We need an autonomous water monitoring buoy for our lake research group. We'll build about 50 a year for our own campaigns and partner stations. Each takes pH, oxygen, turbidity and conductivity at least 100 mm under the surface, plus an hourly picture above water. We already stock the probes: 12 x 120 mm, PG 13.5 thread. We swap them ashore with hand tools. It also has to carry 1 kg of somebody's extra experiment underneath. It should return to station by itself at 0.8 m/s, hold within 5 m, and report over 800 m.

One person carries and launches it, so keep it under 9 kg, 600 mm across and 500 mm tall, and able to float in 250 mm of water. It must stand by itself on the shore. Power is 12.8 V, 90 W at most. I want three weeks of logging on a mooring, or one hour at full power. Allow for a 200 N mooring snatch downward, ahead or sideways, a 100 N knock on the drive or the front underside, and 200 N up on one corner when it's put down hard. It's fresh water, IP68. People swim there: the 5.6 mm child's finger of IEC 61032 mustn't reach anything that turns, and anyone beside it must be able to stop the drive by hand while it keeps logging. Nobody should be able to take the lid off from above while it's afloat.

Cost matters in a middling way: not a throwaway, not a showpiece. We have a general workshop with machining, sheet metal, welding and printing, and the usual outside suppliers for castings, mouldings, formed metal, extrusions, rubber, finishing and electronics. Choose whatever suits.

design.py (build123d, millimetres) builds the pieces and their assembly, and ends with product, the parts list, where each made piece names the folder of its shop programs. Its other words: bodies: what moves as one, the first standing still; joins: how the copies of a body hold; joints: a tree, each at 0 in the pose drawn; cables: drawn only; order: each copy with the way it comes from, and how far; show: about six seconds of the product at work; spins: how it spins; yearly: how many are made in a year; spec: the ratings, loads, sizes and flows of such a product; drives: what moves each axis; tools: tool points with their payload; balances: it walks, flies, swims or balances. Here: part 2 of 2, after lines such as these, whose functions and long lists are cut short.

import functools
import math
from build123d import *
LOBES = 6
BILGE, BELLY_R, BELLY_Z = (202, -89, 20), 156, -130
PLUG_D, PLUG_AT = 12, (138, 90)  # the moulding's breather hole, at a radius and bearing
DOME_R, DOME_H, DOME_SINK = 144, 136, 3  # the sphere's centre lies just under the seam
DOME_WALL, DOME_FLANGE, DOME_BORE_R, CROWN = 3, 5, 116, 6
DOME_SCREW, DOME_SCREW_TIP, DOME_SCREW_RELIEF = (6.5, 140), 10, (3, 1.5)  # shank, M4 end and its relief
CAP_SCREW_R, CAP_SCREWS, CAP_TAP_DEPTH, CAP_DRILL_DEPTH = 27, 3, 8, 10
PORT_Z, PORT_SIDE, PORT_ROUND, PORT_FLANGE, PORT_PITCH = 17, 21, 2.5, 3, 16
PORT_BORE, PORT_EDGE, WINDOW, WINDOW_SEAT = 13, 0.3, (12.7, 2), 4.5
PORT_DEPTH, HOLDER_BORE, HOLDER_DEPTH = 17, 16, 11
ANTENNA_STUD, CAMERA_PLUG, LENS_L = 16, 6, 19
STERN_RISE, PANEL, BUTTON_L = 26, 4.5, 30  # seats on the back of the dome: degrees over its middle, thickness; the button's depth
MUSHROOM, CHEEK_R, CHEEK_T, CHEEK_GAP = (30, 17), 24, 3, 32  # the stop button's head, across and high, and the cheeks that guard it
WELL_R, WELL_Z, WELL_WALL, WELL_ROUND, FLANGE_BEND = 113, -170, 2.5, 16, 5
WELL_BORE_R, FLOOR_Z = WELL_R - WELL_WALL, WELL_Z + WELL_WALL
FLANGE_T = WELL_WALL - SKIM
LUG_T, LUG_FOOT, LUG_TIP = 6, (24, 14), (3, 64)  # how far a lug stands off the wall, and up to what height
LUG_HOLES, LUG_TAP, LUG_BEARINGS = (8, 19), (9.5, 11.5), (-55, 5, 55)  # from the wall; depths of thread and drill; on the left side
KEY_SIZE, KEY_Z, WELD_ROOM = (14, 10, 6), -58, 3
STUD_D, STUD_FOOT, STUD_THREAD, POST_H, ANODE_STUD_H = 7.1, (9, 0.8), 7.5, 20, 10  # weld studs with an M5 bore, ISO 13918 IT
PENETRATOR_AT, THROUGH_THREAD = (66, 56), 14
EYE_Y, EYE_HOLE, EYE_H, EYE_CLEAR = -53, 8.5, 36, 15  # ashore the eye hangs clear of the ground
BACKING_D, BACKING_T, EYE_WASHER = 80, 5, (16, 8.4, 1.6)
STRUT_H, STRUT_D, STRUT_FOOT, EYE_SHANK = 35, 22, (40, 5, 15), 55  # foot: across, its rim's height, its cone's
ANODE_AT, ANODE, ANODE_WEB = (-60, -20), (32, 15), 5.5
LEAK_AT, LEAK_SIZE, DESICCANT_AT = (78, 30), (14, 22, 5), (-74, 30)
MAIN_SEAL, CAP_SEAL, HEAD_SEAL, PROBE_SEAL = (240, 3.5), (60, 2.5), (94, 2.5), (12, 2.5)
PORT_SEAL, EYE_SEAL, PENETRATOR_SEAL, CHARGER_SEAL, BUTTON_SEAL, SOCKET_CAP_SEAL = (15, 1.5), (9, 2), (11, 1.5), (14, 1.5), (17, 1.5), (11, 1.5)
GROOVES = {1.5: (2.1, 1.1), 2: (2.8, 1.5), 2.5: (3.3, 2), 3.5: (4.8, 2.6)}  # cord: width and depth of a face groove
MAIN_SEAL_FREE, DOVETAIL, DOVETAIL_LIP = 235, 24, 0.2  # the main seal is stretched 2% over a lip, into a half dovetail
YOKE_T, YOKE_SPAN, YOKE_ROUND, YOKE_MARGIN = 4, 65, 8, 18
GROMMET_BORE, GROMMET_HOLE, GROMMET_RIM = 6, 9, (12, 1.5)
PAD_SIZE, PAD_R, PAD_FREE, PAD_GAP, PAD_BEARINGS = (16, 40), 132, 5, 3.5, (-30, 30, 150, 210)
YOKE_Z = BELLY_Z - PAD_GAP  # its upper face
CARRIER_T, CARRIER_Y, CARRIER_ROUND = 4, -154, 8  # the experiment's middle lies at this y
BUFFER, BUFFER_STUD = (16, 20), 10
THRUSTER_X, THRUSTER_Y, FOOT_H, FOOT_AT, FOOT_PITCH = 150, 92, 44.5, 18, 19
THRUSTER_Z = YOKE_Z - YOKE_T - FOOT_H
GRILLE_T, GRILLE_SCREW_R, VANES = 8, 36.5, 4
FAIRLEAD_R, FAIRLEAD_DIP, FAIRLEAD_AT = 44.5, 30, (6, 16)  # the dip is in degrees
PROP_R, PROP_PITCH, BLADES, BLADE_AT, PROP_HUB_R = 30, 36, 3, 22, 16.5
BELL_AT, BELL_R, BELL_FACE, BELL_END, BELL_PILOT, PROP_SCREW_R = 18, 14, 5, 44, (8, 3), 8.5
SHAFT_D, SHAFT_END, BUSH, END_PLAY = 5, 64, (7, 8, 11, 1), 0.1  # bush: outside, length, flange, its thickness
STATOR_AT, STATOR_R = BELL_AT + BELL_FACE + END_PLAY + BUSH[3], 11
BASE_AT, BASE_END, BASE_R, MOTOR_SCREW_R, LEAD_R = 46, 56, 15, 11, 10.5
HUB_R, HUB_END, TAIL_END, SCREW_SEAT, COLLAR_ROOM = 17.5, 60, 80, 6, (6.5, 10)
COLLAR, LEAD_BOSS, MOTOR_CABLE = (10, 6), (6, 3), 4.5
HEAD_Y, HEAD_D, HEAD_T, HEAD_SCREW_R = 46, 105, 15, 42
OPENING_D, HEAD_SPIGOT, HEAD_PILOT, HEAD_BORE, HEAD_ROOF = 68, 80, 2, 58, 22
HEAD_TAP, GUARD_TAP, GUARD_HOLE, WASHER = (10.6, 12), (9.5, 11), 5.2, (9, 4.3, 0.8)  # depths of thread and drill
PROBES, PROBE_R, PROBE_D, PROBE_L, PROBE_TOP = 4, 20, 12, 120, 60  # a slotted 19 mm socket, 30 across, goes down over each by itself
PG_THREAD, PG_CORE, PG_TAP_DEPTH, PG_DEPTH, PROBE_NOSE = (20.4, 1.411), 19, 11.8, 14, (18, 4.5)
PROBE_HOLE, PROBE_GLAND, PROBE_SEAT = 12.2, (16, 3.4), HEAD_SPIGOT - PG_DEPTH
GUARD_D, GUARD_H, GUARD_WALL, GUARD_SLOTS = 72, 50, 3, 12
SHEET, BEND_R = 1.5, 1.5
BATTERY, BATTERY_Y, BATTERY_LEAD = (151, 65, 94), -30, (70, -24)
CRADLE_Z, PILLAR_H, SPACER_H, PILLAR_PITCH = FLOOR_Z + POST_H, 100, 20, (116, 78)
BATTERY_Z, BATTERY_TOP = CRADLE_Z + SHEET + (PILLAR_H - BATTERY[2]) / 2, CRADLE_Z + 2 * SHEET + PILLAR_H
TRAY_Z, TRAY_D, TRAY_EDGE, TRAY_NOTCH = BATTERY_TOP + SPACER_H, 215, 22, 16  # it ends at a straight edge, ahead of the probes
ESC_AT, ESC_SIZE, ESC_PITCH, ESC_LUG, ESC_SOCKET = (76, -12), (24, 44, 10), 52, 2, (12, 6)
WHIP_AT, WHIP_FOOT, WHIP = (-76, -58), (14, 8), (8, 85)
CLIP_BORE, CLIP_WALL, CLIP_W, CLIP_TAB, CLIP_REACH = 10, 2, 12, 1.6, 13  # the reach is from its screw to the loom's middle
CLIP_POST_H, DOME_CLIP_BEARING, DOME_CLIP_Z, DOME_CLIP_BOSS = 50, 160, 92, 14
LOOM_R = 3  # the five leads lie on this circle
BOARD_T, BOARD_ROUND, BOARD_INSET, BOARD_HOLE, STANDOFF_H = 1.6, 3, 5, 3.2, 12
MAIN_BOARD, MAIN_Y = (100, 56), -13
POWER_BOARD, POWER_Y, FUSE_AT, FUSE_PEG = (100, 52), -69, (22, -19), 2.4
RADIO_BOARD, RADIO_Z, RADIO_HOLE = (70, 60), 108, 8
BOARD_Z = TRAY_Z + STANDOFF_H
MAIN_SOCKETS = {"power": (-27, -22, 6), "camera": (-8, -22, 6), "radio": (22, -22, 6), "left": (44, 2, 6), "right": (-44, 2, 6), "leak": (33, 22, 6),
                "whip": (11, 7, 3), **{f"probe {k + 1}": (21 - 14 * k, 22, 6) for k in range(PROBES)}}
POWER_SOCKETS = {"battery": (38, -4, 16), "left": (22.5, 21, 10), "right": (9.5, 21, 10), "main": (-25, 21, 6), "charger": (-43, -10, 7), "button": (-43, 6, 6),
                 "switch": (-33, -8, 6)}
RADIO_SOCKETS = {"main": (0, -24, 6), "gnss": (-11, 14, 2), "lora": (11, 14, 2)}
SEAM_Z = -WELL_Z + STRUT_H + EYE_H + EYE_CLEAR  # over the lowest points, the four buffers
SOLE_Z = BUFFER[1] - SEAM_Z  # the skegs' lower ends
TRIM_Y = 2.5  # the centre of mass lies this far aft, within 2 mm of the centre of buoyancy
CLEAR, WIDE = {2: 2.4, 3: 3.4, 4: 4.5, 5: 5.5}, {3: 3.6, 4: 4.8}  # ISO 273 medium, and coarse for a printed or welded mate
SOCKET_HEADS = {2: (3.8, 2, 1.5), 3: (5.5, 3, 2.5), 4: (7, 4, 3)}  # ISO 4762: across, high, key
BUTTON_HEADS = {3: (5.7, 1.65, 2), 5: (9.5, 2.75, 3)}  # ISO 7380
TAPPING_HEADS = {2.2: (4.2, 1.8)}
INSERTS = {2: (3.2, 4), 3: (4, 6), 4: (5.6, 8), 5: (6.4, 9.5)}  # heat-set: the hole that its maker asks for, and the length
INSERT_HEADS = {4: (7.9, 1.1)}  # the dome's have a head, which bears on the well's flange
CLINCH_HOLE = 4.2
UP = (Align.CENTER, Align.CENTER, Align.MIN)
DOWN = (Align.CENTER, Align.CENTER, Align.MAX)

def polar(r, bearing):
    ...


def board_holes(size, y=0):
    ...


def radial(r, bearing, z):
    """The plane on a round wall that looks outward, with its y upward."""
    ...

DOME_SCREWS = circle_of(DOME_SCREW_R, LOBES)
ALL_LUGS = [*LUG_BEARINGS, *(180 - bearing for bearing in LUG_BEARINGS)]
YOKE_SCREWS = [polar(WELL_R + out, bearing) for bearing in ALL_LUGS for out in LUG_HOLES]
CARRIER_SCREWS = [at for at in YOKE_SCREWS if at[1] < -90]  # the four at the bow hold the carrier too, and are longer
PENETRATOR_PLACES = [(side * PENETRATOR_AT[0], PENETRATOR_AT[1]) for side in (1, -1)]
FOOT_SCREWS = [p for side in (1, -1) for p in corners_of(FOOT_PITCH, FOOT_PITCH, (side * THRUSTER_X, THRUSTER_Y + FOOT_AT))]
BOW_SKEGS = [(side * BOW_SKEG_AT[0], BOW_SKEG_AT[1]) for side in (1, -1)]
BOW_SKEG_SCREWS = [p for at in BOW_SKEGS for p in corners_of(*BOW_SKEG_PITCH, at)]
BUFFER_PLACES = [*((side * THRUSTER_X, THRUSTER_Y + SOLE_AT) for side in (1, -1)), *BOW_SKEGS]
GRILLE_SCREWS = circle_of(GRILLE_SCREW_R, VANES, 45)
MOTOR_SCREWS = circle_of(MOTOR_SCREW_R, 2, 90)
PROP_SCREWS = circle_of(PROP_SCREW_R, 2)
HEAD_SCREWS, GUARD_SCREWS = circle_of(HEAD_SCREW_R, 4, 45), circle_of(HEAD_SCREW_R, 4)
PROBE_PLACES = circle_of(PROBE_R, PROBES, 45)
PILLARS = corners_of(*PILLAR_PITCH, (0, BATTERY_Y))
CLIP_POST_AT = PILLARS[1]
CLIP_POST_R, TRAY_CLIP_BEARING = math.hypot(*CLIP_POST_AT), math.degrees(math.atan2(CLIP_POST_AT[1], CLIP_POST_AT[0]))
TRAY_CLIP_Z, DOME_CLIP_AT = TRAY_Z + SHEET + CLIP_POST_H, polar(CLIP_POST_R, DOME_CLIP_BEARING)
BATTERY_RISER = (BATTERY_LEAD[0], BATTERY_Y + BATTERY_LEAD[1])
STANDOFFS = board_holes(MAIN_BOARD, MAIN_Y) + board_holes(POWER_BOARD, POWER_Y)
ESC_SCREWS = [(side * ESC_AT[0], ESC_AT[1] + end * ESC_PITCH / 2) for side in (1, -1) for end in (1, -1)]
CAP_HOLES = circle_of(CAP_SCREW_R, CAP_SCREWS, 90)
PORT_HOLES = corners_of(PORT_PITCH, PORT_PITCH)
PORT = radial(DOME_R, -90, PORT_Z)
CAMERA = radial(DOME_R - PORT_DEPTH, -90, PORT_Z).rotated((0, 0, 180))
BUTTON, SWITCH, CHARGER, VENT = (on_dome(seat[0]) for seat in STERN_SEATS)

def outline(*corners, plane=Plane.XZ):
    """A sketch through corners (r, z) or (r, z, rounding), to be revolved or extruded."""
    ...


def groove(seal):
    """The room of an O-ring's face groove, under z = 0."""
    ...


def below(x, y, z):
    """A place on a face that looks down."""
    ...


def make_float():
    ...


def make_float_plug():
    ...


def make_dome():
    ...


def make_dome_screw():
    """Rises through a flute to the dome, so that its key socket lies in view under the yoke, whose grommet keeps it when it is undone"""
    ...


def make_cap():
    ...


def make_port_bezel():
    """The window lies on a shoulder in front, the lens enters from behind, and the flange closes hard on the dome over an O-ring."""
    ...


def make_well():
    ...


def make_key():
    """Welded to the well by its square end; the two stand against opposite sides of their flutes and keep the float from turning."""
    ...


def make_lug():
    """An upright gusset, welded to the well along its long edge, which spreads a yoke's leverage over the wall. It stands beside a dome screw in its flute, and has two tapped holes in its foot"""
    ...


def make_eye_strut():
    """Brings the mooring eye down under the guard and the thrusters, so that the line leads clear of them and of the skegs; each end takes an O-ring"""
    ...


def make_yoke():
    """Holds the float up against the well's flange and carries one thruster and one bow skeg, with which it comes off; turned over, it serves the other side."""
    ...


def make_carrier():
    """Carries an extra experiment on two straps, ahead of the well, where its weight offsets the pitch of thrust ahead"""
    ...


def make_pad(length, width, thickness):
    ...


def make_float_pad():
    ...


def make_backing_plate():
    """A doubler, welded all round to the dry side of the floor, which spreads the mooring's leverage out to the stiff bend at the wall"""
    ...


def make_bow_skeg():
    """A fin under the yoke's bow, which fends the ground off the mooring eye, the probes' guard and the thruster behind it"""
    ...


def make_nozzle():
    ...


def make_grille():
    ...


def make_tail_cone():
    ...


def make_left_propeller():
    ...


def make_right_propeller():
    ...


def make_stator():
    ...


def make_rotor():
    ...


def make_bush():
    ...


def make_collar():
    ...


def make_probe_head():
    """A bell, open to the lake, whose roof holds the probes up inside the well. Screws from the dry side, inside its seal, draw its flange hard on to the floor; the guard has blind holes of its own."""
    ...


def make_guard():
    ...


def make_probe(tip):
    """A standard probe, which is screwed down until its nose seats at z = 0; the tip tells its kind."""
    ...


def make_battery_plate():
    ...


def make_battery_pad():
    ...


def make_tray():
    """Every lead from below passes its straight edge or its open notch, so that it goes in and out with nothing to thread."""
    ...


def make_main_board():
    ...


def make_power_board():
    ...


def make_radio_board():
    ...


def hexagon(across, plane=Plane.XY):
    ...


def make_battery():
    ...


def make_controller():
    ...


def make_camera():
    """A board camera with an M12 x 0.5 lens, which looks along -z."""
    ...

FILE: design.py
def make_antenna():
    with BuildPart() as part:
        revolve(outline((0, 0), (3, 0), (3, -ANTENNA_STUD), (6, -ANTENNA_STUD), (6, 0), (21, 0), (21, 14, 5), (0, 14)), Axis.Z)
    return part.part


def make_whip():
    with BuildPart() as part:
        Cylinder(WHIP_FOOT[0] / 2, WHIP_FOOT[1], align=UP)
        Cylinder(WHIP[0] / 2, WHIP[1], align=UP)
        fillet(part.edges().group_by(Axis.Z)[-1], 3)
        Cylinder(3, 8, align=DOWN)
    return part.part


def panel_barrel():
    """What the stop button and the key switch have alike: body, M16 thread, and a bezel with the groove of its seal."""
    with BuildPart() as barrel:
        revolve(outline((0, -BUTTON_L), (7.5, -BUTTON_L), (7.5, -THROUGH_THREAD), (8, -THROUGH_THREAD), (8, 0), (12, 0), (12, 4, 1), (0, 4)), Axis.Z)
        with Locations(below(0, 0, 0)):
            add(groove(BUTTON_SEAL), mode=Mode.SUBTRACT)
    return barrel.part


def make_stop_button():
    """A lit mushroom button for a 16 mm hole; it latches when it is struck and lets go when it is turned. Drawn as one piece"""
    r, high = MUSHROOM[0] / 2, MUSHROOM[1]
    with BuildPart() as part:
        add(panel_barrel())
        revolve(outline((0, 0), (8, 0), (8, 10), (r, 10), (r, high, 4), (0, high)), Axis.Z)
    return part.part


def make_key_switch():
    """The main switch, for a 16 mm hole; with its key withdrawn no knock can turn it. Drawn as one piece"""
    with BuildPart() as part:
        add(panel_barrel())
        Cylinder(6, 5, align=UP)
        with Locations((0, 0, 5)):
            Box(1.6, 7, 3, mode=Mode.SUBTRACT)
    return part.part


def make_buffer():
    with BuildPart() as part:
        Cylinder(BUFFER[0] / 2, BUFFER[1], align=UP)
        fillet(part.edges().group_by(Axis.Z)[-1], 1)
        Cylinder(2.5, BUFFER_STUD, align=DOWN)
    return part.part


def make_clip():
    """A rubber-lined P-clip, drawn shut: its screw is at the origin, and the loom runs along y."""
    r = CLIP_BORE / 2 + CLIP_WALL
    with BuildPart() as part:
        with BuildSketch():
            Circle(CLIP_W / 2)
            Rectangle(CLIP_REACH, CLIP_W, align=(Align.MIN, Align.CENTER))
            Circle(CLEAR[5] / 2, mode=Mode.SUBTRACT)
        extrude(amount=CLIP_TAB)
        with BuildSketch(Plane.XZ), Locations((CLIP_REACH, r)):
            Circle(r)
            Circle(CLIP_BORE / 2, mode=Mode.SUBTRACT)
        extrude(amount=CLIP_W / 2, both=True)
    return part.part


def make_eye_bolt():
    with BuildPart() as part:
        Cylinder(4, EYE_SHANK, align=DOWN)
        Cone(10, 7, 6, align=UP)
        with Locations((0, 0, EYE_H / 2)):
            Torus(EYE_H / 2 - 4, 4, rotation=(90, 0, 0))
    return part.part


def make_anode():
    with BuildPart() as part:
        Cylinder(ANODE[0] / 2, ANODE[1], align=DOWN)
        fillet(part.edges().group_by(Axis.Z)[-1], 3)
        Hole(CLEAR[5] / 2)
        with Locations((0, 0, -ANODE_WEB)):
            Cylinder(STUD_FOOT[0] / 2 + 0.5, ANODE[1], align=DOWN, mode=Mode.SUBTRACT)
    return part.part


def make_penetrator():
    with BuildPart() as part:
        extrude(hexagon(17), 6)
        Cylinder(7.5, 16, align=UP)
        Cylinder(5, THROUGH_THREAD, align=DOWN)
        Hole(MOTOR_CABLE / 2)
        with Locations(below(0, 0, 0)):
            add(groove(PENETRATOR_SEAL), mode=Mode.SUBTRACT)
    return part.part


def make_charging_socket():
    with BuildPart() as part:
        Cylinder(10, 3, align=UP)
        Cylinder(7, 11, align=UP)
        Cylinder(6, THROUGH_THREAD, align=DOWN)
        with Locations((0, 0, 11)):
            Hole(4.5, 7)
        with Locations(below(0, 0, 0)):
            add(groove(CHARGER_SEAL), mode=Mode.SUBTRACT)
    return part.part


def make_socket_cap():
    with BuildPart() as part:
        revolve(outline((0, 9.2), (7, 9.2), (7, 0), (9.5, 0), (9.5, 12, 1.5), (0, 12)), Axis.Z)
    return part.part


def make_vent():
    with BuildPart() as part:
        Cylinder(5, 4, align=UP)
        Cylinder(3, 8, align=DOWN)
    return part.part


def make_grommet():
    r, rim, neck, bore_r = GROMMET_RIM[0] / 2, GROMMET_RIM[1], GROMMET_HOLE / 2, GROMMET_BORE / 2
    with BuildPart() as part:
        revolve(outline((bore_r, -rim, 0.8), (r, -rim, 1), (r, 0), (neck, 0), (neck, YOKE_T), (r, YOKE_T), (r, YOKE_T + rim, 1), (bore_r, YOKE_T + rim, 0.8)), Axis.Z)
    return part.part


def make_pillar(length):
    with BuildPart() as part:
        extrude(hexagon(8), length)
        Cylinder(2.5, 8, align=DOWN)
        with Locations((0, 0, length)):
            Hole(2.5, 10)
    return part.part


def make_weld_stud(length):
    with BuildPart() as part:
        Cylinder(STUD_FOOT[0] / 2, STUD_FOOT[1], align=UP)
        Cylinder(STUD_D / 2, length, align=UP)
        with Locations((0, 0, length)):
            Hole(2.5, STUD_THREAD)
    return part.part


def make_round(outside, bore, length, align=UP):
    """A plain ring or disc: collar screw, standoff, washer, window, canister."""
    with BuildPart() as part:
        Cylinder(outside / 2, length, align=align)
        if bore:
            Hole(bore / 2)
    return part.part


def make_insert(d):
    """As it sits, with its knurl melted in."""
    with BuildPart() as part:
        for across, length in (INSERTS[d], INSERT_HEADS.get(d, INSERTS[d])):
            Cylinder(across / 2, length, align=DOWN)
        Hole(d / 2)
    return part.part


def make_clinch_nut():
    with BuildPart() as part:
        Cylinder(3.15, 1.5, align=UP)
        Cylinder(CLINCH_HOLE / 2, 0.9, align=DOWN)
        Hole(1.5)
    return part.part


def make_o_ring(seal):
    with BuildPart() as part:
        Torus((seal[0] + seal[1]) / 2, seal[1] / 2)
    return part.part


def make_nut(d, across, high, collar=0):
    with BuildPart() as part:
        extrude(hexagon(across), high)
        if collar:
            Cylinder(across / 2 - 0.5, high + collar, align=UP)
        Hole(d / 2)
    return part.part


def make_socket_screw(d, length):
    across, high, key = SOCKET_HEADS[d]
    with BuildPart() as part:
        revolve(outline((0, -length), (0.4 * d, -length), (d / 2, 0.1 * d - length), (d / 2, 0), (across / 2, 0), (across / 2, high, 0.1 * d), (0, high)), Axis.Z)
        extrude(hexagon(key, Plane.XY.offset(high)), -0.55 * high, mode=Mode.SUBTRACT)
    return part.part


def make_button_screw(d, length):
    across, high, key = BUTTON_HEADS[d]
    with BuildPart() as part:
        revolve(outline((0, -length), (0.4 * d, -length), (d / 2, 0.1 * d - length), (d / 2, 0), (across / 2, 0), (across / 2, 0.3 * high), (0.7 * key, high), (0, high)), Axis.Z)
        extrude(hexagon(key, Plane.XY.offset(high)), -0.6 * high, mode=Mode.SUBTRACT)
    return part.part


def make_tapping_screw(d, length):
    across, high = TAPPING_HEADS[d]
    with BuildPart() as part:
        revolve(outline((0, -length), (0.1 * d, -length), (d / 2, 0.8 * d - length), (d / 2, 0), (across / 2, 0), (across / 2, high, 0.5 * high), (0, high)), Axis.Z)
        with Locations((0, 0, high)), PolarLocations(0, 2, angular_range=180):
            Box(d, 0.2 * d, high, mode=Mode.SUBTRACT)
    return part.part


# ---------------------------------------------------------------- places

SEAM = Pos(0, 0, SEAM_Z)
LEFT, RIGHT = THRUSTERS = [SEAM * Plane((side * THRUSTER_X, THRUSTER_Y, THRUSTER_Z), x_dir=(-1, 0, 0), z_dir=(0, 1, 0)).location for side in (1, -1)]
MOTORS = [LEFT, RIGHT * Rot(0, 0, 180)]  # both cables leave inboard
HEAD = SEAM * Pos(0, HEAD_Y, WELL_Z)
STRUT = SEAM * below(0, EYE_Y, WELL_Z)
EYE = STRUT * Pos(0, 0, STRUT_H)
TRAY = SEAM * Pos(0, 0, TRAY_Z)
YOKE_LUGS = [SEAM * Rot(0, 0, bearing) * Location((WELL_R, LUG_T / 2, YOKE_Z), (90, 0, 0)) for bearing in ALL_LUGS]
KEYS = [SEAM * Rot(0, 0, bearing) * Pos(WELL_R, 0, KEY_Z) for bearing in ALL_LUGS[1::3]]
CLIPS = [SEAM * Location((*CLIP_POST_AT, TRAY_CLIP_Z), TRAY_CLIP_BEARING), SEAM * Location((*DOME_CLIP_AT, DOME_CLIP_Z), DOME_CLIP_BEARING) * Rot(180, 0, 0)]
YOKES = [SEAM * Pos(0, 0, YOKE_Z - YOKE_T), SEAM * Pos(0, 0, YOKE_Z) * Rot(0, 180, 0)]
ANODE_PLACE = SEAM * below(*ANODE_AT, WELL_Z - ANODE_STUD_H - ANODE_WEB)
COLLAR_AT = BASE_END + BUSH[3] + END_PLAY


def on(plane, out=0):
    return SEAM * plane.offset(out).location


def seated(seal):
    """An O-ring lies on the floor of its groove."""
    return Pos(0, 0, seal[1] / 2 - GROOVES[seal[1]][1])


def upright(points, z, frame=SEAM):
    return [frame * Pos(x, y, z) for x, y in points]


def hanging(points, z, frame=SEAM):
    return [frame * below(x, y, z) for x, y in points]


def copies(shape, places):
    return [place * shape for place in places]


if __name__ == "__main__":
    assembly = Compound(children=[
        SEAM * make_well(),  # Well-1
        *copies(make_lug(), YOKE_LUGS),  # Lug
        *copies(make_key(), KEYS),  # Key
        *copies(make_weld_stud(POST_H), upright(PILLARS, FLOOR_Z)),  # Post
        SEAM * below(*ANODE_AT, WELL_Z) * make_weld_stud(ANODE_STUD_H),  # Anode stud-1
        ANODE_PLACE * make_anode(),  # Anode-1
        ANODE_PLACE * make_button_screw(5, 12),  # Anode screw-1
        SEAM * make_float(),  # Float-1
        SEAM * Pos(*polar(*PLUG_AT), BELLY_Z) * make_float_plug(),  # Float plug-1
        *copies(make_o_ring(EYE_SEAL), [end * seated(EYE_SEAL) for end in (STRUT * below(0, 0, 0), EYE)]),  # Eye seal
        STRUT * make_eye_strut(),  # Eye strut-1
        EYE * make_eye_bolt(),  # Mooring eye-1
        SEAM * Pos(0, EYE_Y, FLOOR_Z) * make_backing_plate(),  # Backing plate-1
        SEAM * Pos(0, EYE_Y, FLOOR_Z + BACKING_T) * make_round(*EYE_WASHER),  # Eye washer-1
        SEAM * Pos(0, EYE_Y, FLOOR_Z + BACKING_T + EYE_WASHER[2]) * make_nut(8, 13, 6.8, 2.4),  # Eye nut-1
        *copies(make_yoke(), YOKES),  # Yoke
        *copies(make_float_pad(), [SEAM * Rot(0, 0, bearing) * Pos(PAD_R, 0, YOKE_Z) for bearing in PAD_BEARINGS]),  # Float pad
        *copies(make_grommet(), upright(DOME_SCREWS, YOKE_Z - YOKE_T)),  # Grommet
        *copies(make_socket_screw(3, 12), hanging([at for at in YOKE_SCREWS if at not in CARRIER_SCREWS], YOKE_Z - YOKE_T)),  # Yoke screw
        SEAM * Pos(0, 0, YOKE_Z - YOKE_T - CARRIER_T) * make_carrier(),  # Carrier-1
        *copies(make_socket_screw(3, 16), hanging(CARRIER_SCREWS, YOKE_Z - YOKE_T - CARRIER_T)),  # Carrier screw
        *copies(make_nozzle(), THRUSTERS),  # Nozzle
        *copies(make_bow_skeg(), upright(BOW_SKEGS, YOKE_Z - YOKE_T)),  # Bow skeg
        *copies(make_insert(3), upright(FOOT_SCREWS + BOW_SKEG_SCREWS, YOKE_Z - YOKE_T)),  # Foot insert
        *copies(make_button_screw(3, 10), upright(FOOT_SCREWS + BOW_SKEG_SCREWS, YOKE_Z)),  # Foot screw
        *copies(make_insert(5), hanging(BUFFER_PLACES, SOLE_Z)),  # Buffer insert
        *copies(make_buffer(), hanging(BUFFER_PLACES, SOLE_Z)),  # Buffer
        *copies(make_stator(), MOTORS),  # Stator
        *copies(make_rotor(), THRUSTERS),  # Rotor
        *copies(make_bush(), [t * p for t in THRUSTERS for p in (below(0, 0, STATOR_AT), Pos(0, 0, BASE_END))]),  # Bush
        *copies(make_collar(), [t * Pos(0, 0, COLLAR_AT) * Rot(0, 0, 180) for t in MOTORS]),  # Collar
        *copies(make_round(3, 0, 3, DOWN), [t * radial(SHAFT_D / 2 + 3, 180, COLLAR_AT + COLLAR[1] / 2).location for t in MOTORS]),  # Collar screw
        *copies(make_tail_cone(), MOTORS),  # Tail cone
        *copies(make_socket_screw(3, 16), [p for t in THRUSTERS for p in upright(MOTOR_SCREWS, HUB_END + SCREW_SEAT, t)]),  # Motor screw
        LEFT * make_left_propeller(),  # Left propeller-1
        RIGHT * make_right_propeller(),  # Right propeller-1
        *copies(make_socket_screw(3, 10), [p for t in THRUSTERS for p in hanging(PROP_SCREWS, BELL_AT - SCREW_SEAT, t)]),  # Propeller screw
        *copies(make_grille(), THRUSTERS),  # Grille
        *copies(make_tapping_screw(2.2, 16), [p for t in THRUSTERS for p in hanging(GRILLE_SCREWS, -GRILLE_T, t)]),  # Grille screw
        *copies(make_o_ring(PENETRATOR_SEAL), [p * seated(PENETRATOR_SEAL) for p in upright(PENETRATOR_PLACES, WELL_Z)]),  # Penetrator seal
        *copies(make_penetrator(), hanging(PENETRATOR_PLACES, WELL_Z)),  # Penetrator
        *copies(make_nut(10, 16, 5), upright(PENETRATOR_PLACES, FLOOR_Z)),  # Penetrator nut
        SEAM * Pos(*LEAK_AT, FLOOR_Z) * make_pad(*LEAK_SIZE),  # Leak sensor-1
        SEAM * Pos(*DESICCANT_AT, FLOOR_Z) * make_round(32, 0, 14),  # Desiccant-1
        HEAD * seated(HEAD_SEAL) * make_o_ring(HEAD_SEAL),  # Head seal-1
        HEAD * make_probe_head(),  # Probe head-1
        *copies(make_socket_screw(4, 12), upright(HEAD_SCREWS, WELL_WALL, HEAD)),  # Head screw
        *copies(make_o_ring(PROBE_SEAL), upright(PROBE_PLACES, PROBE_SEAT - PROBE_GLAND[1] + PROBE_SEAL[1] / 2, HEAD)),  # Probe seal
        HEAD * Pos(*PROBE_PLACES[0], PROBE_SEAT) * make_probe("bulb"),  # pH probe-1
        HEAD * Pos(*PROBE_PLACES[1], PROBE_SEAT) * make_probe("membrane"),  # Oxygen probe-1
        HEAD * Pos(*PROBE_PLACES[2], PROBE_SEAT) * make_probe("fork"),  # Turbidity probe-1
        HEAD * Pos(*PROBE_PLACES[3], PROBE_SEAT) * make_probe("cell"),  # Conductivity probe-1
        HEAD * Pos(0, 0, -HEAD_T) * make_guard(),  # Guard-1
        *copies(make_round(*WASHER), hanging(GUARD_SCREWS, -HEAD_T - GUARD_WALL, HEAD)),  # Guard washer
        *copies(make_socket_screw(4, 12), hanging(GUARD_SCREWS, -HEAD_T - GUARD_WALL - WASHER[2], HEAD)),  # Guard screw
        *copies(make_battery_plate(), [SEAM * Pos(0, BATTERY_Y, CRADLE_Z), SEAM * below(0, BATTERY_Y, BATTERY_TOP)]),  # Battery plate
        *copies(make_battery_pad(), [SEAM * Pos(0, BATTERY_Y, CRADLE_Z + SHEET), SEAM * below(0, BATTERY_Y, BATTERY_TOP - SHEET)]),  # Battery pad
        *copies(make_pillar(PILLAR_H), upright(PILLARS, CRADLE_Z + SHEET)),  # Pillar
        SEAM * Pos(0, BATTERY_Y, BATTERY_Z) * make_battery(),  # Battery-1
        *copies(make_pillar(SPACER_H), upright(PILLARS, BATTERY_TOP)),  # Tray spacer
        TRAY * make_tray(),  # Tray-1
        *copies(make_round(CLINCH_HOLE, 3, STANDOFF_H), upright(STANDOFFS, 0, TRAY)),  # Standoff
        *copies(make_clinch_nut(), hanging(ESC_SCREWS, 0, TRAY)),  # Clinch nut
        *copies(make_controller(), upright([(side * ESC_AT[0], ESC_AT[1]) for side in (1, -1)], SHEET, TRAY)),  # Speed controller
        *copies(make_button_screw(3, 6), upright(ESC_SCREWS, SHEET + ESC_LUG, TRAY)),  # Controller screw
        SEAM * Pos(0, MAIN_Y, BOARD_Z) * make_main_board(),  # Main board-1
        SEAM * Pos(0, POWER_Y, BOARD_Z) * make_power_board(),  # Power board-1
        *copies(make_button_screw(3, 6), upright(STANDOFFS, BOARD_Z + BOARD_T)),  # Board screw
        TRAY * Pos(*WHIP_AT, SHEET) * make_whip(),  # Whip antenna-1
        TRAY * below(*WHIP_AT, 0) * make_nut(6, 10, 3.2),  # Whip nut-1
        *copies(make_button_screw(5, 8), upright([at for at in PILLARS if at != CLIP_POST_AT], SHEET, TRAY)),  # Tray screw
        TRAY * Pos(*CLIP_POST_AT, SHEET) * make_pillar(CLIP_POST_H),  # Clip post-1
        *copies(make_clip(), CLIPS),  # Loom clip
        *copies(make_button_screw(5, 10), [clip * Pos(0, 0, CLIP_TAB) for clip in CLIPS]),  # Clip screw
        SEAM * below(*DOME_CLIP_AT, DOME_CLIP_Z) * make_insert(5),  # Clip insert-1
        SEAM * below(0, 0, 0) * seated(MAIN_SEAL) * make_o_ring(MAIN_SEAL),  # Main seal-1
        SEAM * make_dome(),  # Dome-1
        *copies(make_insert(4), hanging(DOME_SCREWS, 0)),  # Dome insert
        *copies(make_dome_screw(), hanging(DOME_SCREWS, -FLANGE_T)),  # Dome screw
        SEAM * Pos(0, 0, DOME_H + HEAD_PILOT) * make_antenna(),  # Antenna-1
        SEAM * below(0, 0, DOME_H - CROWN) * make_nut(12, 18, 6),  # Antenna nut-1
        SEAM * Pos(0, 0, DOME_H) * seated(CAP_SEAL) * make_o_ring(CAP_SEAL),  # Cap seal-1
        SEAM * Pos(0, 0, DOME_H) * make_cap(),  # Cap-1
        *copies(make_socket_screw(3, 12), hanging(CAP_HOLES, DOME_H - CROWN)),  # Cap screw
        *copies(make_insert(3), hanging(board_holes(RADIO_BOARD), RADIO_Z)),  # Radio insert
        SEAM * below(0, 0, RADIO_Z) * make_radio_board(),  # Radio board-1
        *copies(make_button_screw(3, 8), hanging(board_holes(RADIO_BOARD), RADIO_Z - BOARD_T)),  # Radio screw
        on(BUTTON) * below(0, 0, 0) * seated(BUTTON_SEAL) * make_o_ring(BUTTON_SEAL),  # Button seal-1
        on(BUTTON) * make_stop_button(),  # Stop button-1
        on(BUTTON, -PANEL) * below(0, 0, 0) * make_nut(16, 24, 8),  # Button nut-1
        on(SWITCH) * below(0, 0, 0) * seated(BUTTON_SEAL) * make_o_ring(BUTTON_SEAL),  # Switch seal-1
        on(SWITCH) * make_key_switch(),  # Key switch-1
        on(SWITCH, -PANEL) * below(0, 0, 0) * make_nut(16, 24, 8),  # Switch nut-1
        on(CHARGER) * below(0, 0, 0) * seated(CHARGER_SEAL) * make_o_ring(CHARGER_SEAL),  # Socket seal-1
        on(CHARGER) * make_charging_socket(),  # Charging socket-1
        on(CHARGER, -PANEL) * below(0, 0, 0) * make_nut(12, 18, 6),  # Socket nut-1
        on(CHARGER, 11.6) * make_o_ring(SOCKET_CAP_SEAL),  # Socket cap seal-1
        on(CHARGER, 3) * make_socket_cap(),  # Socket cap-1
        on(VENT) * make_vent(),  # Vent-1
        on(VENT, -PANEL) * below(0, 0, 0) * make_nut(6, 10, 3.2),  # Vent nut-1
        *copies(make_insert(2), upright(PORT_HOLES, 0, on(CAMERA))),  # Port insert
        on(PORT) * below(0, 0, 0) * seated(PORT_SEAL) * make_o_ring(PORT_SEAL),  # Port seal-1
        on(PORT) * make_port_bezel(),  # Port bezel-1
        on(PORT, WINDOW_SEAT) * make_round(WINDOW[0], 0, WINDOW[1]),  # Window-1
        *copies(make_tapping_screw(2.2, 9.5), upright(PORT_HOLES, PORT_FLANGE, on(PORT))),  # Port screw
        on(CAMERA) * make_camera(),  # Camera-1
        *copies(make_socket_screw(2, 6), upright(PORT_HOLES, BOARD_T, on(CAMERA))),  # Camera screw
    ])


# ---------------------------------------------------------------- cables

def bends(d, *corners):
    """Points and directions of a cable through corners, bent round each at three and a half diameters."""
    corners = [Vector(c) for c in corners]
    through = [(corners[0], corners[1] - corners[0])]
    for before, corner, after in zip(corners, corners[1:], corners[2:]):
        arrive, leave = (corner - before).normalized(), (after - corner).normalized()
        half, r = math.radians(arrive.get_angle(leave)) / 2, 3.5 * d
        inward = (leave - arrive).normalized() * r * (1 / math.cos(half) - 1)
        through += [(corner - arrive * r * math.tan(half), arrive), (corner + inward, arrive + leave), (corner + leave * r * math.tan(half), leave)]
    return [*through, (corners[-1], corners[-1] - corners[-2])]


def cable(d, finish, through):
    """Its points are measured from the seam."""
    return {"d": d, "finish": finish, "through": [["hull", [round(v, 2) for v in at + SEAM.position], [round(v, 3) for v in way.normalized()]] for at, way in through]}


def lead(d, finish, *corners):
    return cable(d, finish, bends(d, *corners))

def dome_lead(d, finish, place, start, end, by=()):
    """One of the loom's five leads: by the corners in start, and level by those in by, to the dome's clip, once round the service loop, through the tray's clip and down to its socket.
    place is its angle in the loom, from outboard toward the top."""
    (out, up), lift, steps, run = polar(LOOM_R, place), CLIP_BORE / 2 + CLIP_WALL, 12, 26
    r, top, bottom = CLIP_POST_R + CLIP_REACH + out, DOME_CLIP_Z - lift + up, TRAY_CLIP_Z + lift + up
    sweep = 360 + TRAY_CLIP_BEARING - DOME_CLIP_BEARING
    loop = []
    for k in range(steps + 1):
        bearing, phase = DOME_CLIP_BEARING + sweep * k / steps, math.pi * k / steps
        fall = (top - bottom) / 2 * math.sin(phase) * 180 / sweep / r
        loop.append((Vector(*polar(r, bearing), bottom + (top - bottom) * (1 + math.cos(phase)) / 2), Vector(*polar(1, bearing + 90), -fall)))
    (first, into), (last, onward) = loop[0], loop[-1]
    level = [(*at[:2], top) for at in (start[-1], *by)]
    return cable(d, finish, [*bends(d, *start, *level, first - into * run, first), *loop[1:-1], *bends(d, last, last + onward * run, (*end[:2], bottom), end)])


def arch(start, end, z):
    """Corners that take a cable from start over the height z to end."""
    return (*start[:2], z), (*end[:2], z), end


def main_socket(name):
    x, y, high = MAIN_SOCKETS[name]
    return x, MAIN_Y + y, BOARD_Z + BOARD_T + high


def power_socket(name, dx=0, dy=0):
    x, y, high = POWER_SOCKETS[name]
    return x + dx, POWER_Y + y + dy, BOARD_Z + BOARD_T + high


def radio_socket(name):
    x, y, high = RADIO_SOCKETS[name]
    return x, -y, RADIO_Z - BOARD_T - high


def harness():
    cables, esc_z = [], TRAY_Z + SHEET + ESC_SIZE[2]
    poles = ((-1, "red rubber"), (1, "black rubber"))
    for pole, colour in poles:
        start = (BATTERY_RISER[0], BATTERY_RISER[1] + 2.5 * pole, BATTERY_Z + BATTERY[2])
        cables.append(lead(3.6, colour, start, *arch(start, power_socket("battery", dy=3.6 * pole), TRAY_Z + 44)))
    for side, name, riser in zip((1, -1), ("left", "right"), PENETRATOR_PLACES):
        x, y = side * ESC_AT[0], ESC_AT[1]
        for pole, colour in poles:
            start = (x, y - 15 + 2.5 * pole, esc_z)
            cables.append(lead(2.6, colour, start, *arch(start, power_socket(name, dx=-2.5 * pole), TRAY_Z + 38 + 2 * pole * side)))
        start = (x - 6 * side, y - 2, esc_z)
        cables.append(lead(2, "white rubber", start, *arch(start, main_socket(name), TRAY_Z + 28)))
        # A motor's cable turns behind the tail cone and runs taut through the nozzle's fairlead to its penetrator
        inboard, dip = polar(FAIRLEAD_R, FAIRLEAD_DIP)
        boss_x, run_x, run_z, turn_y = side * (THRUSTER_X - LEAD_R), side * (THRUSTER_X - inboard), THRUSTER_Z - dip, THRUSTER_Y + TAIL_END + 16
        cables.append(lead(MOTOR_CABLE, "black rubber", (boss_x, THRUSTER_Y + BASE_END + LEAD_BOSS[1], THRUSTER_Z), (boss_x, turn_y, THRUSTER_Z), (run_x, turn_y, run_z),
                           (run_x, THRUSTER_Y - 20, run_z), (*riser, run_z), *arch(riser, (x, y + ESC_SOCKET[0], esc_z + ESC_SOCKET[1]), TRAY_Z + 44)))
    for (x, y), number in zip(PROBE_PLACES, (2, 3, 4, 1)):
        start = (x, HEAD_Y + y, WELL_Z + PROBE_SEAT + PROBE_TOP)
        cables.append(lead(3, "grey rubber", start, *arch(start, main_socket(f"probe {number}"), TRAY_Z + 36 + y / 4)))
    start = (*LEAK_AT, FLOOR_Z + LEAK_SIZE[2])
    cables.append(lead(2, "blue rubber", start, *arch(start, main_socket("leak"), TRAY_Z + 28)))
    start = (WHIP_AT[0] + WHIP_FOOT[0] / 2, WHIP_AT[1], TRAY_Z + SHEET + WHIP_FOOT[1] / 2)
    bend, z = (start[0] + 12, *start[1:]), TRAY_Z + 31
    cables.append(lead(1.2, "black rubber", start, bend, (*bend[:2], z), *arch((-40, MAIN_Y - 10), main_socket("whip"), z)))
    start, end, z = power_socket("main"), main_socket("power"), TRAY_Z + 50
    cables.append(lead(3, "orange rubber", start, (*start[:2], z), (end[0] - 26, start[1] - 8, z), (end[0] - 26, end[1] + 8, z), (*end[:2], z), end))
    # The dome's five leads are bound in spiral wrap, on which the two clips grip. The 450 mm between them let the dome lie on its cap beside the float, still plugged in; a pull ends at the clips
    start = (0, PORT_DEPTH + CAMERA_PLUG - DOME_R, PORT_Z)
    cables.append(dome_lead(3, "grey rubber", 108, [start, (0, start[1] + 28, PORT_Z)], main_socket("camera"), by=[(12, 48)]))
    cables.append(dome_lead(4, "grey rubber", 180, [radio_socket("main")], main_socket("radio")))
    for seat, depth, socket, d, colour, place in ((BUTTON, BUTTON_L, "button", 3.5, "white rubber", 252), (SWITCH, BUTTON_L, "switch", 3, "red rubber", 36),
                                                  (CHARGER, THROUGH_THREAD, "charger", 3.5, "black rubber", 324)):
        cables.append(dome_lead(d, colour, place, [tuple(seat.offset(-inward).origin) for inward in (depth, depth + 21)], power_socket(socket)))
    for name, x in (("gnss", -1.5), ("lora", 1.5)):
        start = (x, 0, DOME_H + HEAD_PILOT - ANTENNA_STUD)
        cables.append(lead(1.2, "black rubber", start, *arch(start, radio_socket(name), RADIO_Z - 14)))
    return cables


# ---------------------------------------------------------------- product

def names(piece, *numbers):
    """Copies by their numbers; one number n stands for 1 to n."""
    return [f"{piece}-{k}" for k in range(numbers[0] if len(numbers) > 1 else 1, numbers[-1] + 1)]


def made(name, material, finish, **more):
    return {name: {"folder": name.lower().replace(" ", "_"), "material": material, "finish": finish, **more}}


def unit(bought, finish, material, grams, *threads):
    return {"bought": bought, "finish": finish, "material": material, "grams": grams, **({"threads": list(threads)} if threads else {})}


def stainless(bought):
    return {"bought": bought, "material": "stainless steel 316", "finish": "stainless steel"}


def o_ring(seal):
    return {"bought": f"ORING {seal[0]}x{seal[1]}", "material": "rubber EPDM", "finish": "black rubber"}


def insert(d, material, grams):
    hole, length = INSERTS[d]
    return unit(f"knurled heat-set insert M{d} x {length}{' with a head' * (d in INSERT_HEADS)}, for a {hole} hole", material, material, grams, thread(False, d, {2: 0.4, 3: 0.5, 4: 0.7, 5: 0.8}[d], 0, -length))


def weld_stud(length, grams):
    return unit(f"weld stud ISO 13918 IT, M5 in {STUD_D} x {length}", "black anodised", "aluminium 5052-H32", grams, thread(False, 5, 0.8, length, length - STUD_THREAD))


def spacer(length, grams):
    return unit(f"hexagon spacer M5 x {length}, male and female", "aluminium", "aluminium", grams, thread(True, 5, 0.8, 0, -8), thread(False, 5, 0.8, length, length - 10))


def probe(kind, finish, material, grams):
    return unit(f"{kind} probe {PROBE_D} x {PROBE_L}, PG 13.5, RS-485, 5 V", finish, material, grams, thread(True, *PG_THREAD, PROBE_NOSE[1], PG_DEPTH + 1))


def thread(male, d, pitch, start, end, at=(0, 0)):
    return {"male": male, "d": d, "pitch": pitch, "from": [*at, start], "to": [*at, end]}


def put(what, way=None, travel=30):
    return {"put": what if isinstance(what, list) else [what], **({"from": list(way), "travel": travel} if way else {})}


def outward(plane, sign=1):
    return [round(sign * v, 5) for v in plane.z_dir]


TOP, UNDER, BOW, STERN = (0, 0, 1), (0, 0, -1), (0, -1, 0), (0, 1, 0)
MOTOR = "flooded water-cooled brushless outrunner motor 28 mm with potted stator, 400 rpm/V, 6 to 16 V, 40 W on a 60 mm propeller, 7 A at most"
PROBE_NAMES = ["pH probe-1", "Oxygen probe-1", "Turbidity probe-1", "Conductivity probe-1"]
SIDES = ((1, "left", THRUSTER_X), (2, "right", -THRUSTER_X))


def thruster_steps(k, side):
    pair = lambda piece: names(piece, 2 * k - 1, 2 * k)
    four = lambda piece, after=0: names(piece, after + 4 * k - 3, after + 4 * k)
    buffer = lambda n: [put(f"Buffer insert-{n}", UNDER), put(f"Buffer-{n}", UNDER)]
    return [
        # The motor is sold put together, with its bushes and collar
        {"group": f"{side} motor", "steps": [put(f"Stator-{k}"), put(pair("Bush")[0], BOW), put(pair("Bush")[1], STERN), put(f"Rotor-{k}", BOW, 60), put(f"Collar-{k}", STERN),
                                             put(f"Collar screw-{k}", (1 if k == 1 else -1, 0, 0))]},
        {"group": f"{side} thruster", "steps": [put(f"Nozzle-{k}"), put(four("Foot insert"), TOP), *buffer(k), put(f"@{side} motor", BOW, 90), put(f"Tail cone-{k}", STERN),
                                                put(pair("Motor screw"), STERN, 50), put(f"{side.title()} propeller-1", BOW, 60), put(pair("Propeller screw"), BOW, 40), put(f"Grille-{k}", BOW),
                                                put(four("Grille screw"), BOW)]},
        {"group": f"{side} skeg", "steps": [put(f"Bow skeg-{k}"), put(four("Foot insert", 8), TOP), *buffer(k + 2)]},
        {"group": f"{side} yoke", "steps": [put(f"Yoke-{k}"), put(pair("Float pad") + [f"Grommet-{n}" for n, at in enumerate(DOME_SCREWS, 1) if (at[0] > 0) == (k == 1)], TOP),
                                            put(f"@{side} thruster", UNDER), put(four("Foot screw"), TOP), put(f"@{side} skeg", UNDER), put(four("Foot screw", 8), TOP)]}]


def through_floor(seal, fitting, nut):
    return [put(seal, UNDER), put(fitting, UNDER), put(nut, TOP, 190)]


def through_dome(seat, nut, *outside):
    return [*(put(copy, outward(seat), 40) for copy in outside), put(nut, outward(seat, -1), 40)]


product = {
    "name": "Water monitoring buoy",
    "yearly": 50,
    "balances": True,  # it floats upright; ashore it stands on its four skegs
    "pieces": {
        **made("Float", "HDPE", "#141a3a plastic"),
        **made("Dome", "PA12", "white paint"),  # sintered, being too wide for a filament printer's bed
        **made("Well", "aluminium 5052-H32", "black anodised"),
        **made("Lug", "aluminium 6061-T6", "black anodised", threads=[{"male": False, "d": 3, "pitch": 0.5, "from": [out, 0, LUG_T / 2], "to": [out, LUG_TAP[0], LUG_T / 2]} for out in LUG_HOLES]),
        **made("Key", "aluminium 5052-H32", "black anodised"),
        **made("Eye strut", "aluminium 6061-T6", "black anodised"),
        **made("Dome screw", "stainless steel 316", "stainless steel", threads=[thread(True, 4, 0.7, -DOME_SCREW_RELIEF[1], -DOME_SCREW_TIP)]),
        **made("Cap", "acetal (POM)", "black plastic", threads=[thread(False, 3, 0.5, 0, CAP_TAP_DEPTH, at) for at in CAP_HOLES]),
        **made("Port bezel", "aluminium 6061-T6", "black anodised"),
        **made("Yoke", "aluminium 6061-T6", "black anodised"),
        **made("Carrier", "aluminium 6061-T6", "black anodised"),
        **made("Float pad", "foam", "black foam"),
        **made("Backing plate", "aluminium 5052-H32", "black anodised"),
        **made("Bow skeg", "PA12", "black plastic"),
        **made("Nozzle", "PA12", "black plastic"),
        **made("Grille", "PA12", "black plastic"),
        **made("Tail cone", "PA12", "black plastic"),
        **made("Left propeller", "PA12", "dark grey plastic"),
        **made("Right propeller", "PA12", "dark grey plastic"),
        **made("Probe head", "acetal (POM)", "black plastic", threads=[*(thread(False, *PG_THREAD, HEAD_SPIGOT, HEAD_SPIGOT - PG_TAP_DEPTH, at) for at in PROBE_PLACES),
                                                                       *(thread(False, 4, 0.7, 0, -HEAD_TAP[0], at) for at in HEAD_SCREWS),
                                                                       *(thread(False, 4, 0.7, -HEAD_T, GUARD_TAP[0] - HEAD_T, at) for at in GUARD_SCREWS)]),
        **made("Guard", "PA12", "black plastic"),
        **made("Battery plate", "aluminium 5052-H32", "aluminium"),
        **made("Battery pad", "foam", "black foam"),
        **made("Tray", "aluminium 5052-H32", "aluminium"),
        **made("Main board", "FR4", "green plastic"),
        **made("Power board", "FR4", "green plastic"),
        **made("Radio board", "FR4", "green plastic"),
        "Float plug": unit("spin-weld vent plug, 12 mm", "#141a3a plastic", "HDPE", 1),
        "Stator": unit(MOTOR, "black plastic", "epoxy", 55, *(thread(False, 3, 0.5, BASE_END, BASE_END - 8, at) for at in MOTOR_SCREWS)),
        "Rotor": unit(MOTOR, "stainless steel", "stainless steel 316", 38, *(thread(False, 3, 0.5, BELL_AT, BELL_AT + BELL_FACE, at) for at in PROP_SCREWS)),
        "Bush": unit("flanged polymer plain bearing 5 x 7 x 8, water lubricated", "#d8d2b8 plastic", "acetal (POM)", 0.3),
        "Collar": unit("set collar DIN 705 A 5", "stainless steel", "stainless steel 316", 2.5,
                       {"male": False, "d": 3, "pitch": 0.5, "from": [COLLAR[0] / 2, 0, COLLAR[1] / 2], "to": [SHAFT_D / 2, 0, COLLAR[1] / 2]}),
        "Speed controller": unit("reversing sensorless brushless speed controller (ESC), 6 to 17 V 20 A", "blue anodised", "aluminium", 28),
        "Battery": unit("LiFePO4 battery 12.8 V 10 Ah, with 30 A protection (BMS), thermistor, 4 mm2 leads and XT60 plug", "#2a5db0 plastic", "ABS", 1200),
        "Camera": unit("SPI board camera module 5 MP, M12 lens, 3.3 V 0.5 W", "black plastic", "FR4", 8),
        "Window": unit("glass window 12.7 x 2", "clear", "glass", 0.6),
        "Antenna": unit("GNSS and 868 MHz puck antenna, 42 mm, M12 stud", "dark grey plastic", "ABS", 35, thread(True, 12, 1.5, 0, -ANTENNA_STUD)),
        "Whip antenna": unit("2.4 GHz Wi-Fi whip antenna, 85 mm, M6 stud, U.FL lead", "black plastic", "ABS", 8, thread(True, 6, 0.75, 0, -8)),
        "Stop button": unit("latching mushroom stop button 16 mm with LED, twist release, one break contact 30 V 3 A, IP68", "red plastic", "PC", 16, thread(True, 16, 1, 0, -THROUGH_THREAD)),
        "Key switch": unit("key switch 16 mm, off and on, key withdraws in both, one contact 30 V 2 A, IP68", "stainless steel", "stainless steel 316", 28, thread(True, 16, 1, 0, -THROUGH_THREAD)),
        "Buffer": unit(f"rubber buffer {BUFFER[0]} x {BUFFER[1]} with a stainless stud M5 x {BUFFER_STUD}, 40 N/mm, 200 N", "black rubber", "rubber EPDM", 8, thread(True, 5, 0.8, 0, -BUFFER_STUD)),
        "Loom clip": unit(f"rubber-lined P-clip DIN 3016, {CLIP_BORE} x {CLIP_W}, for M5", "stainless steel", "stainless steel 304", 6),
        "pH probe": probe("pH", "blue plastic", "epoxy", 55),
        "Oxygen probe": probe("optical dissolved oxygen", "stainless steel", "stainless steel 316", 95),
        "Turbidity probe": probe("turbidity", "black plastic", "PVC", 55),
        "Conductivity probe": probe("conductivity and temperature", "grey plastic", "epoxy", 60),
        "Leak sensor": unit("self-adhesive leak sensor, two electrodes, 3.3 V", "blue plastic", "ABS", 3),
        "Desiccant": unit("self-adhesive silica gel canister 32 x 14", "orange plastic", "PS", 10),
        "Vent": unit("membrane vent M6 x 0.75, IP68, with its seal", "stainless steel", "stainless steel 316", 3, thread(True, 6, 0.75, 0, -8)),
        "Mooring eye": unit(f"eye bolt M8, eye as DIN 580, shank {EYE_SHANK} long", "stainless steel", "stainless steel 316", 68, thread(True, 8, 1.25, 0, -EYE_SHANK)),
        "Anode": unit(f"button anode {ANODE[0]} x {ANODE[1]} for fresh water", "grey metal", "magnesium", 18),
        "Penetrator": unit(f"cable gland (penetrator) M10 x 1.5 for {MOTOR_CABLE} mm cable, IP68", "red anodised", "aluminium", 12, thread(True, 10, 1.5, 0, -THROUGH_THREAD)),
        "Charging socket": unit("two-pole panel socket M12 x 1.5, IP68, 5 A", "black plastic", "PA6", 9, thread(True, 12, 1.5, 0, -THROUGH_THREAD), thread(True, 14, 1, 11, 3)),
        "Socket cap": unit("sealing cap M14 x 1 for that socket, with its tether", "black plastic", "PA6", 2, thread(False, 14, 1, 0, 9)),
        "Grommet": unit(f"rubber grommet {GROMMET_BORE} x {GROMMET_HOLE} x {YOKE_T}", "black rubber", "rubber EPDM", 0.5),
        "Pillar": spacer(PILLAR_H, 15), "Tray spacer": spacer(SPACER_H, 3), "Clip post": spacer(CLIP_POST_H, 7.5),
        "Post": weld_stud(POST_H, 1.8), "Anode stud": weld_stud(ANODE_STUD_H, 0.7),
        "Main seal": o_ring((MAIN_SEAL_FREE, MAIN_SEAL[1])), "Cap seal": o_ring(CAP_SEAL),  # 50 Shore A on the printed dome, the others 70
        "Head seal": o_ring(HEAD_SEAL), "Probe seal": o_ring(PROBE_SEAL), "Port seal": o_ring(PORT_SEAL), "Button seal": o_ring(BUTTON_SEAL), "Switch seal": o_ring(BUTTON_SEAL),
        "Eye seal": o_ring(EYE_SEAL), "Penetrator seal": o_ring(PENETRATOR_SEAL), "Socket seal": o_ring(CHARGER_SEAL), "Socket cap seal": o_ring(SOCKET_CAP_SEAL),
        "Dome insert": insert(4, "brass", 1.1), "Foot insert": insert(3, "stainless steel", 0.3), "Radio insert": insert(3, "brass", 0.3), "Port insert": insert(2, "brass", 0.2),
        "Buffer insert": insert(5, "stainless steel", 0.9), "Clip insert": insert(5, "brass", 1),
        "Standoff": {"bought": f"STANDOFF M3x{STANDOFF_H}"}, "Clinch nut": {"bought": "CLINCH M3"},
        # Machine screws have a locking patch on the thread, and the guard's keep their washers
        # The dome's, the head's and the guard's screws are tightened to 0.5 N m, the yokes' and the carrier's to 0.9; these and the anode's go in with jointing compound
        "Head screw": stainless("ISO4762 M4x12"), "Guard screw": stainless("ISO4762 M4x12"), "Guard washer": stainless("ISO7089 M4"), "Yoke screw": stainless("ISO4762 M3x12"), "Carrier screw": stainless("ISO4762 M3x16"),
        "Motor screw": stainless("ISO4762 M3x16"), "Cap screw": stainless("ISO4762 M3x12"), "Propeller screw": stainless("ISO4762 M3x10"),
        "Port screw": {**stainless("TAPPING 2.2x9.5"), "finish": "blackened steel"}, "Camera screw": stainless("ISO4762 M2x6"),
        "Anode screw": stainless("ISO7380 M5x12"), "Tray screw": stainless("ISO7380 M5x8"), "Clip screw": stainless("ISO7380 M5x10"), "Eye washer": stainless("ISO7089 M8"),
        "Foot screw": stainless("ISO7380 M3x10"), "Radio screw": stainless("ISO7380 M3x8"), "Board screw": stainless("ISO7380 M3x6"), "Controller screw": stainless("ISO7380 M3x6"),
        "Grille screw": stainless("TAPPING 2.2x16"), "Collar screw": stainless("ISO4026 M3x3"),
        "Eye nut": stainless("ISO7040 M8"), "Penetrator nut": stainless("ISO4035 M10"), "Vent nut": stainless("ISO4035 M6x0.75"), "Whip nut": stainless("ISO4035 M6x0.75"),
        "Socket nut": stainless("ISO4035 M12x1.5"), "Antenna nut": stainless("ISO4035 M12x1.5"), "Button nut": stainless("ISO4035 M16x1"), "Switch nut": stainless("ISO4035 M16x1"),
    },
    "bodies": {"hull": ["Well-1"],
               **{f"{side} rotor": [f"Rotor-{k}", f"Collar-{k}", f"Collar screw-{k}", f"{side.title()} propeller-1", *names("Propeller screw", 2 * k - 1, 2 * k)] for k, side, x in SIDES}},
    "joins": [
        *([copy, "Well-1", "weld"] for copy in names("Lug", LOBES) + names("Key", 2) + ["Backing plate-1"]),  # TIG fillets
        *([copy, "Well-1", "weld"] for copy in names("Post", 4) + ["Anode stud-1"]),  # capacitor discharge, which leaves the floor unpierced
        # The inserts are knurled, and melted in with an iron
        *([copy, "Dome-1", "press"] for copy in names("Dome insert", LOBES) + names("Radio insert", 4) + names("Port insert", 4) + ["Clip insert-1"]),
        *([copy, f"Nozzle-{k}", "press"] for k in (1, 2) for copy in names("Foot insert", 4 * k - 3, 4 * k) + [f"Buffer insert-{k}"]),
        *([copy, f"Bow skeg-{k}", "press"] for k in (1, 2) for copy in names("Foot insert", 4 * k + 5, 4 * k + 8) + [f"Buffer insert-{k + 2}"]),
        *([copy, f"Stator-{k}", "press"] for k in (1, 2) for copy in names("Bush", 2 * k - 1, 2 * k)),
        *([copy, "Tray-1", "press"] for copy in names("Standoff", 8) + names("Clinch nut", 4)),
        *([f"Grommet-{n}", "Yoke-1" if x > 0 else "Yoke-2", "snap"] for n, (x, y) in enumerate(DOME_SCREWS, 1)),
        *([copy, f"Yoke-{k}", "glue"] for k in (1, 2) for copy in names("Float pad", 2 * k - 1, 2 * k)),
        *([f"Battery pad-{k}", f"Battery plate-{k}", "glue"] for k in (1, 2)),
        ["Float plug-1", "Float-1", "weld"],  # spin welded
        ["Window-1", "Port bezel-1", "glue"],  # bedded in silicone
        ["Leak sensor-1", "Well-1", "glue"],
        ["Desiccant-1", "Well-1", "glue"],
    ],
    "joints": [{"name": f"{side} propeller", "type": "hinge", "on": "hull", "moves": f"{side} rotor", "at": [x, THRUSTER_Y + BLADE_AT, SEAM_Z + THRUSTER_Z], "axis": [0, 1, 0]} for k, side, x in SIDES],
    # Direct drive. Full throttle is 4,200 rpm, 0.06 N m and 3.2 A: 9 N ahead and 7 N astern from each, which drives the buoy at about 1 m/s
    # The winding can turn the propeller no faster. Both full ahead pitch the buoy by 1.8 N m, 7 degrees; the float rights 4.3 N m
    "drives": [{"joint": f"{side} propeller", "by": [f"Stator-{k}", f"Rotor-{k}"], "rated": 0.1, "peak": 0.15, "speed": 4200 * 6, "brake": False} for k, side, x in SIDES],
    "tools": [{"on": "Carrier-1", "at": [0, CARRIER_Y, SEAM_Z + YOKE_Z - YOKE_T - CARRIER_T], "payload_kg": 1}],
    # Rails
    #   12.8 V, 7 A: the battery (30 A protection), by two 4 mm2 wires to the XT60 plug of the power board; charged at 14.6 V, 2 A from the capped socket on the dome
    #   12.8 V thrusters, 6.4 A: a 15 A fuse and a 10 A relay, then for each motor a shunt, a 5 A fuse, an XT30 plug and a 1.5 mm2 pair to its speed controller
    #   12.8 V logic, 0.5 A: its own 1.1 A fuse straight from the battery, so that no thruster fault takes the radio; through the key switch to the converter, and from there through the stop button to the relay's coil alone
    #   5 V, 1 A: the power board's converter, by the orange lead to the main board, which switches it to the probes
    #   3.3 V, 0.6 A: the main board's regulator, for the controller and the radio board, and switched to the camera and its memory card
    # Asleep it takes 35 mW; moored, with a reading every ten minutes and an image every hour, it averages 0.15 W and lasts a month.
    # Each motor has a 20 A sensorless controller and a three-core cable through its penetrator, whose screw-terminal plug is fitted afterwards.
    # The white leads bring the controllers' pulses from the main board, which reads each motor's current and the battery's voltage, and holds the two motors together to 82 W. There is no brake or encoder.
    # The four probes (RS-485, clamped by a TVS array), the leak sensor, the camera (SPI) and the radio board each have a socket on the main board; the antenna has two coaxial leads to the radio board.
    # Readings and commands go by 868 MHz; images are kept on the card and sent by Wi-Fi, through the whip under the dome.
    # Main switch: the key switch on the dome, by the red lead to a three-pole socket of its own on the power board.
    # Stop: the button on the dome breaks the current of the relay's coil, and so latches the thrusters off; logger, position, radio and leak alarm run on.
    # The controller reads the button by the orange lead, reports a stop by radio, and after its release starts the thrusters only on a new command.
    # The button's lamp burns while the thrusters are live, and blinks while the buoy only logs.
    # The controller also drops the relay on a lost link, a leak, a fouled propeller or dry probes.
    "cables": harness(),
    "order": [
        {"group": "well", "steps": [put("Well-1"), put("Backing plate-1", TOP, 180), put(names("Post", 4), TOP, 180), put("Anode stud-1", UNDER), put(names("Lug", LOBES), UNDER, 110),
                                    put("Key-1", (1, 0, 0)), put("Key-2", (-1, 0, 0))]},
        {"group": "eye", "steps": [put("Mooring eye-1"), put("Eye seal-2", TOP, 60), put("Eye strut-1", TOP, 60), put("Eye seal-1", TOP)]},
        {"group": "float", "steps": [put("Float-1"), put("Float plug-1", UNDER)]},
        *thruster_steps(1, "left"), *thruster_steps(2, "right"),
        {"group": "head", "steps": [put("Probe head-1"), put(["Head seal-1", *names("Probe seal", PROBES)], TOP, 90)]},
        {"group": "socket cap", "steps": [put("Socket cap-1"), put("Socket cap seal-1", outward(CHARGER, -1))]},
        *({"group": f"plate {k}", "steps": [put(f"Battery plate-{k}"), put(f"Battery pad-{k}", way)]} for k, way in ((1, TOP), (2, UNDER))),
        {"group": "tray", "steps": [put("Tray-1"), put(names("Standoff", 8) + names("Clinch nut", 4), UNDER), put(names("Speed controller", 2), TOP),
                                    put(names("Controller screw", 4), TOP), put(["Main board-1", "Power board-1"], TOP), put(names("Board screw", 8), TOP),
                                    put("Whip antenna-1", TOP), put("Whip nut-1", UNDER)]},
        {"group": "port", "steps": [put("Port bezel-1"), put("Window-1", BOW), put("Port seal-1", STERN)]},
        {"group": "dome", "steps": [
            put("Dome-1"), put(names("Dome insert", LOBES), UNDER), put(names("Radio insert", 4) + ["Clip insert-1"], UNDER, 120), put(names("Port insert", 4), STERN),
            put("Antenna-1", TOP), put("Antenna nut-1", UNDER, 140), put("Cap seal-1", TOP), put("Cap-1", TOP), put(names("Cap screw", CAP_SCREWS), UNDER, 150),
            put("Radio board-1", UNDER, 120), put(names("Radio screw", 4), UNDER, 120),
            *through_dome(BUTTON, "Button nut-1", "Button seal-1", "Stop button-1"), *through_dome(SWITCH, "Switch nut-1", "Switch seal-1", "Key switch-1"),
            *through_dome(VENT, "Vent nut-1", "Vent-1"), *through_dome(CHARGER, "Socket nut-1", "Socket seal-1", "Charging socket-1"), put("@socket cap", outward(CHARGER)),
            put("@port", BOW), put(names("Port screw", 4), BOW), put("Camera-1", STERN, 40), put(names("Camera screw", 4), STERN),
            put("Loom clip-2", UNDER, 110), put("Clip screw-2", UNDER, 110), put("Main seal-1", UNDER)]},
        put("@well"), put("@eye", UNDER), put("Eye washer-1", TOP, 190), put("Eye nut-1", TOP, 190), put("Anode-1", UNDER), put("Anode screw-1", UNDER),
        put("@float", UNDER, 230), put("@left yoke", UNDER, 100), put(names("Yoke screw", 4), UNDER, 100), put("@right yoke", UNDER, 100), put(names("Yoke screw", 5, 8), UNDER, 100),
        put("Carrier-1", UNDER, 100), put(names("Carrier screw", 4), UNDER, 100),
        *(step for k in (1, 2) for step in through_floor(f"Penetrator seal-{k}", f"Penetrator-{k}", f"Penetrator nut-{k}")),
        put(["Leak sensor-1", "Desiccant-1"], TOP, 190), put("@head", UNDER, 100), put(names("Head screw", 4), TOP, 190), put(PROBE_NAMES, TOP, 240),
        put("Guard-1", UNDER, 70), put(names("Guard washer", 4), UNDER, 70), put(names("Guard screw", 4), UNDER, 70),
        put("@plate 1", TOP, 200), put(names("Pillar", 4), TOP, 210), put("Battery-1", TOP, 200), put("@plate 2", TOP, 120), put(names("Tray spacer", 4), TOP, 110),
        put("@tray", TOP, 60), put(names("Tray screw", 3) + ["Clip post-1"], TOP, 60), put("Loom clip-1", TOP), put("Clip screw-1", TOP),
        put("@dome", TOP, 90), put(names("Dome screw", LOBES), UNDER, 260),
    ],
    "spins": {"axis": [0, 0, 1], "at": [0, TRIM_Y, SEAM_Z]},
    "show": [
        {"move": {"left propeller": -1080, "right propeller": 1080}, "seconds": 1.5, "steady": True},
        {"move": {"left propeller": -3240, "right propeller": -1080, "spin": -360}, "seconds": 3.5},
        {"move": {"left propeller": -2520, "right propeller": -1800}, "seconds": 1, "steady": True},
    ],
    "spec": {"grams": 6750,
             "volts": 12.8, "watts": 90, "ip": 68,
             # A snatch of the mooring, downward, ahead and abeam; the line is shackled on with a swivel and pulls 15 N steadily in a gale, of 160 N of spare buoyancy
             "loads": [*({"on": "Mooring eye-1", "newtons": 200, "way": list(way)} for way in (UNDER, BOW, (1, 0, 0))),
                       # A knock on a thruster, on a bow skeg and on the carrier, and a set-down from 20 mm on one buffer, which gives 4.6 mm
                       {"on": "Nozzle-1", "newtons": 100, "way": list(BOW)}, {"on": "Bow skeg-1", "newtons": 100, "way": list(STERN)},
                       {"on": "Carrier-1", "newtons": 100, "way": list(STERN)},
                       *({"on": copy, "newtons": 200, "way": list(TOP)} for copy in ("Nozzle-2", "Bow skeg-2"))]},
}
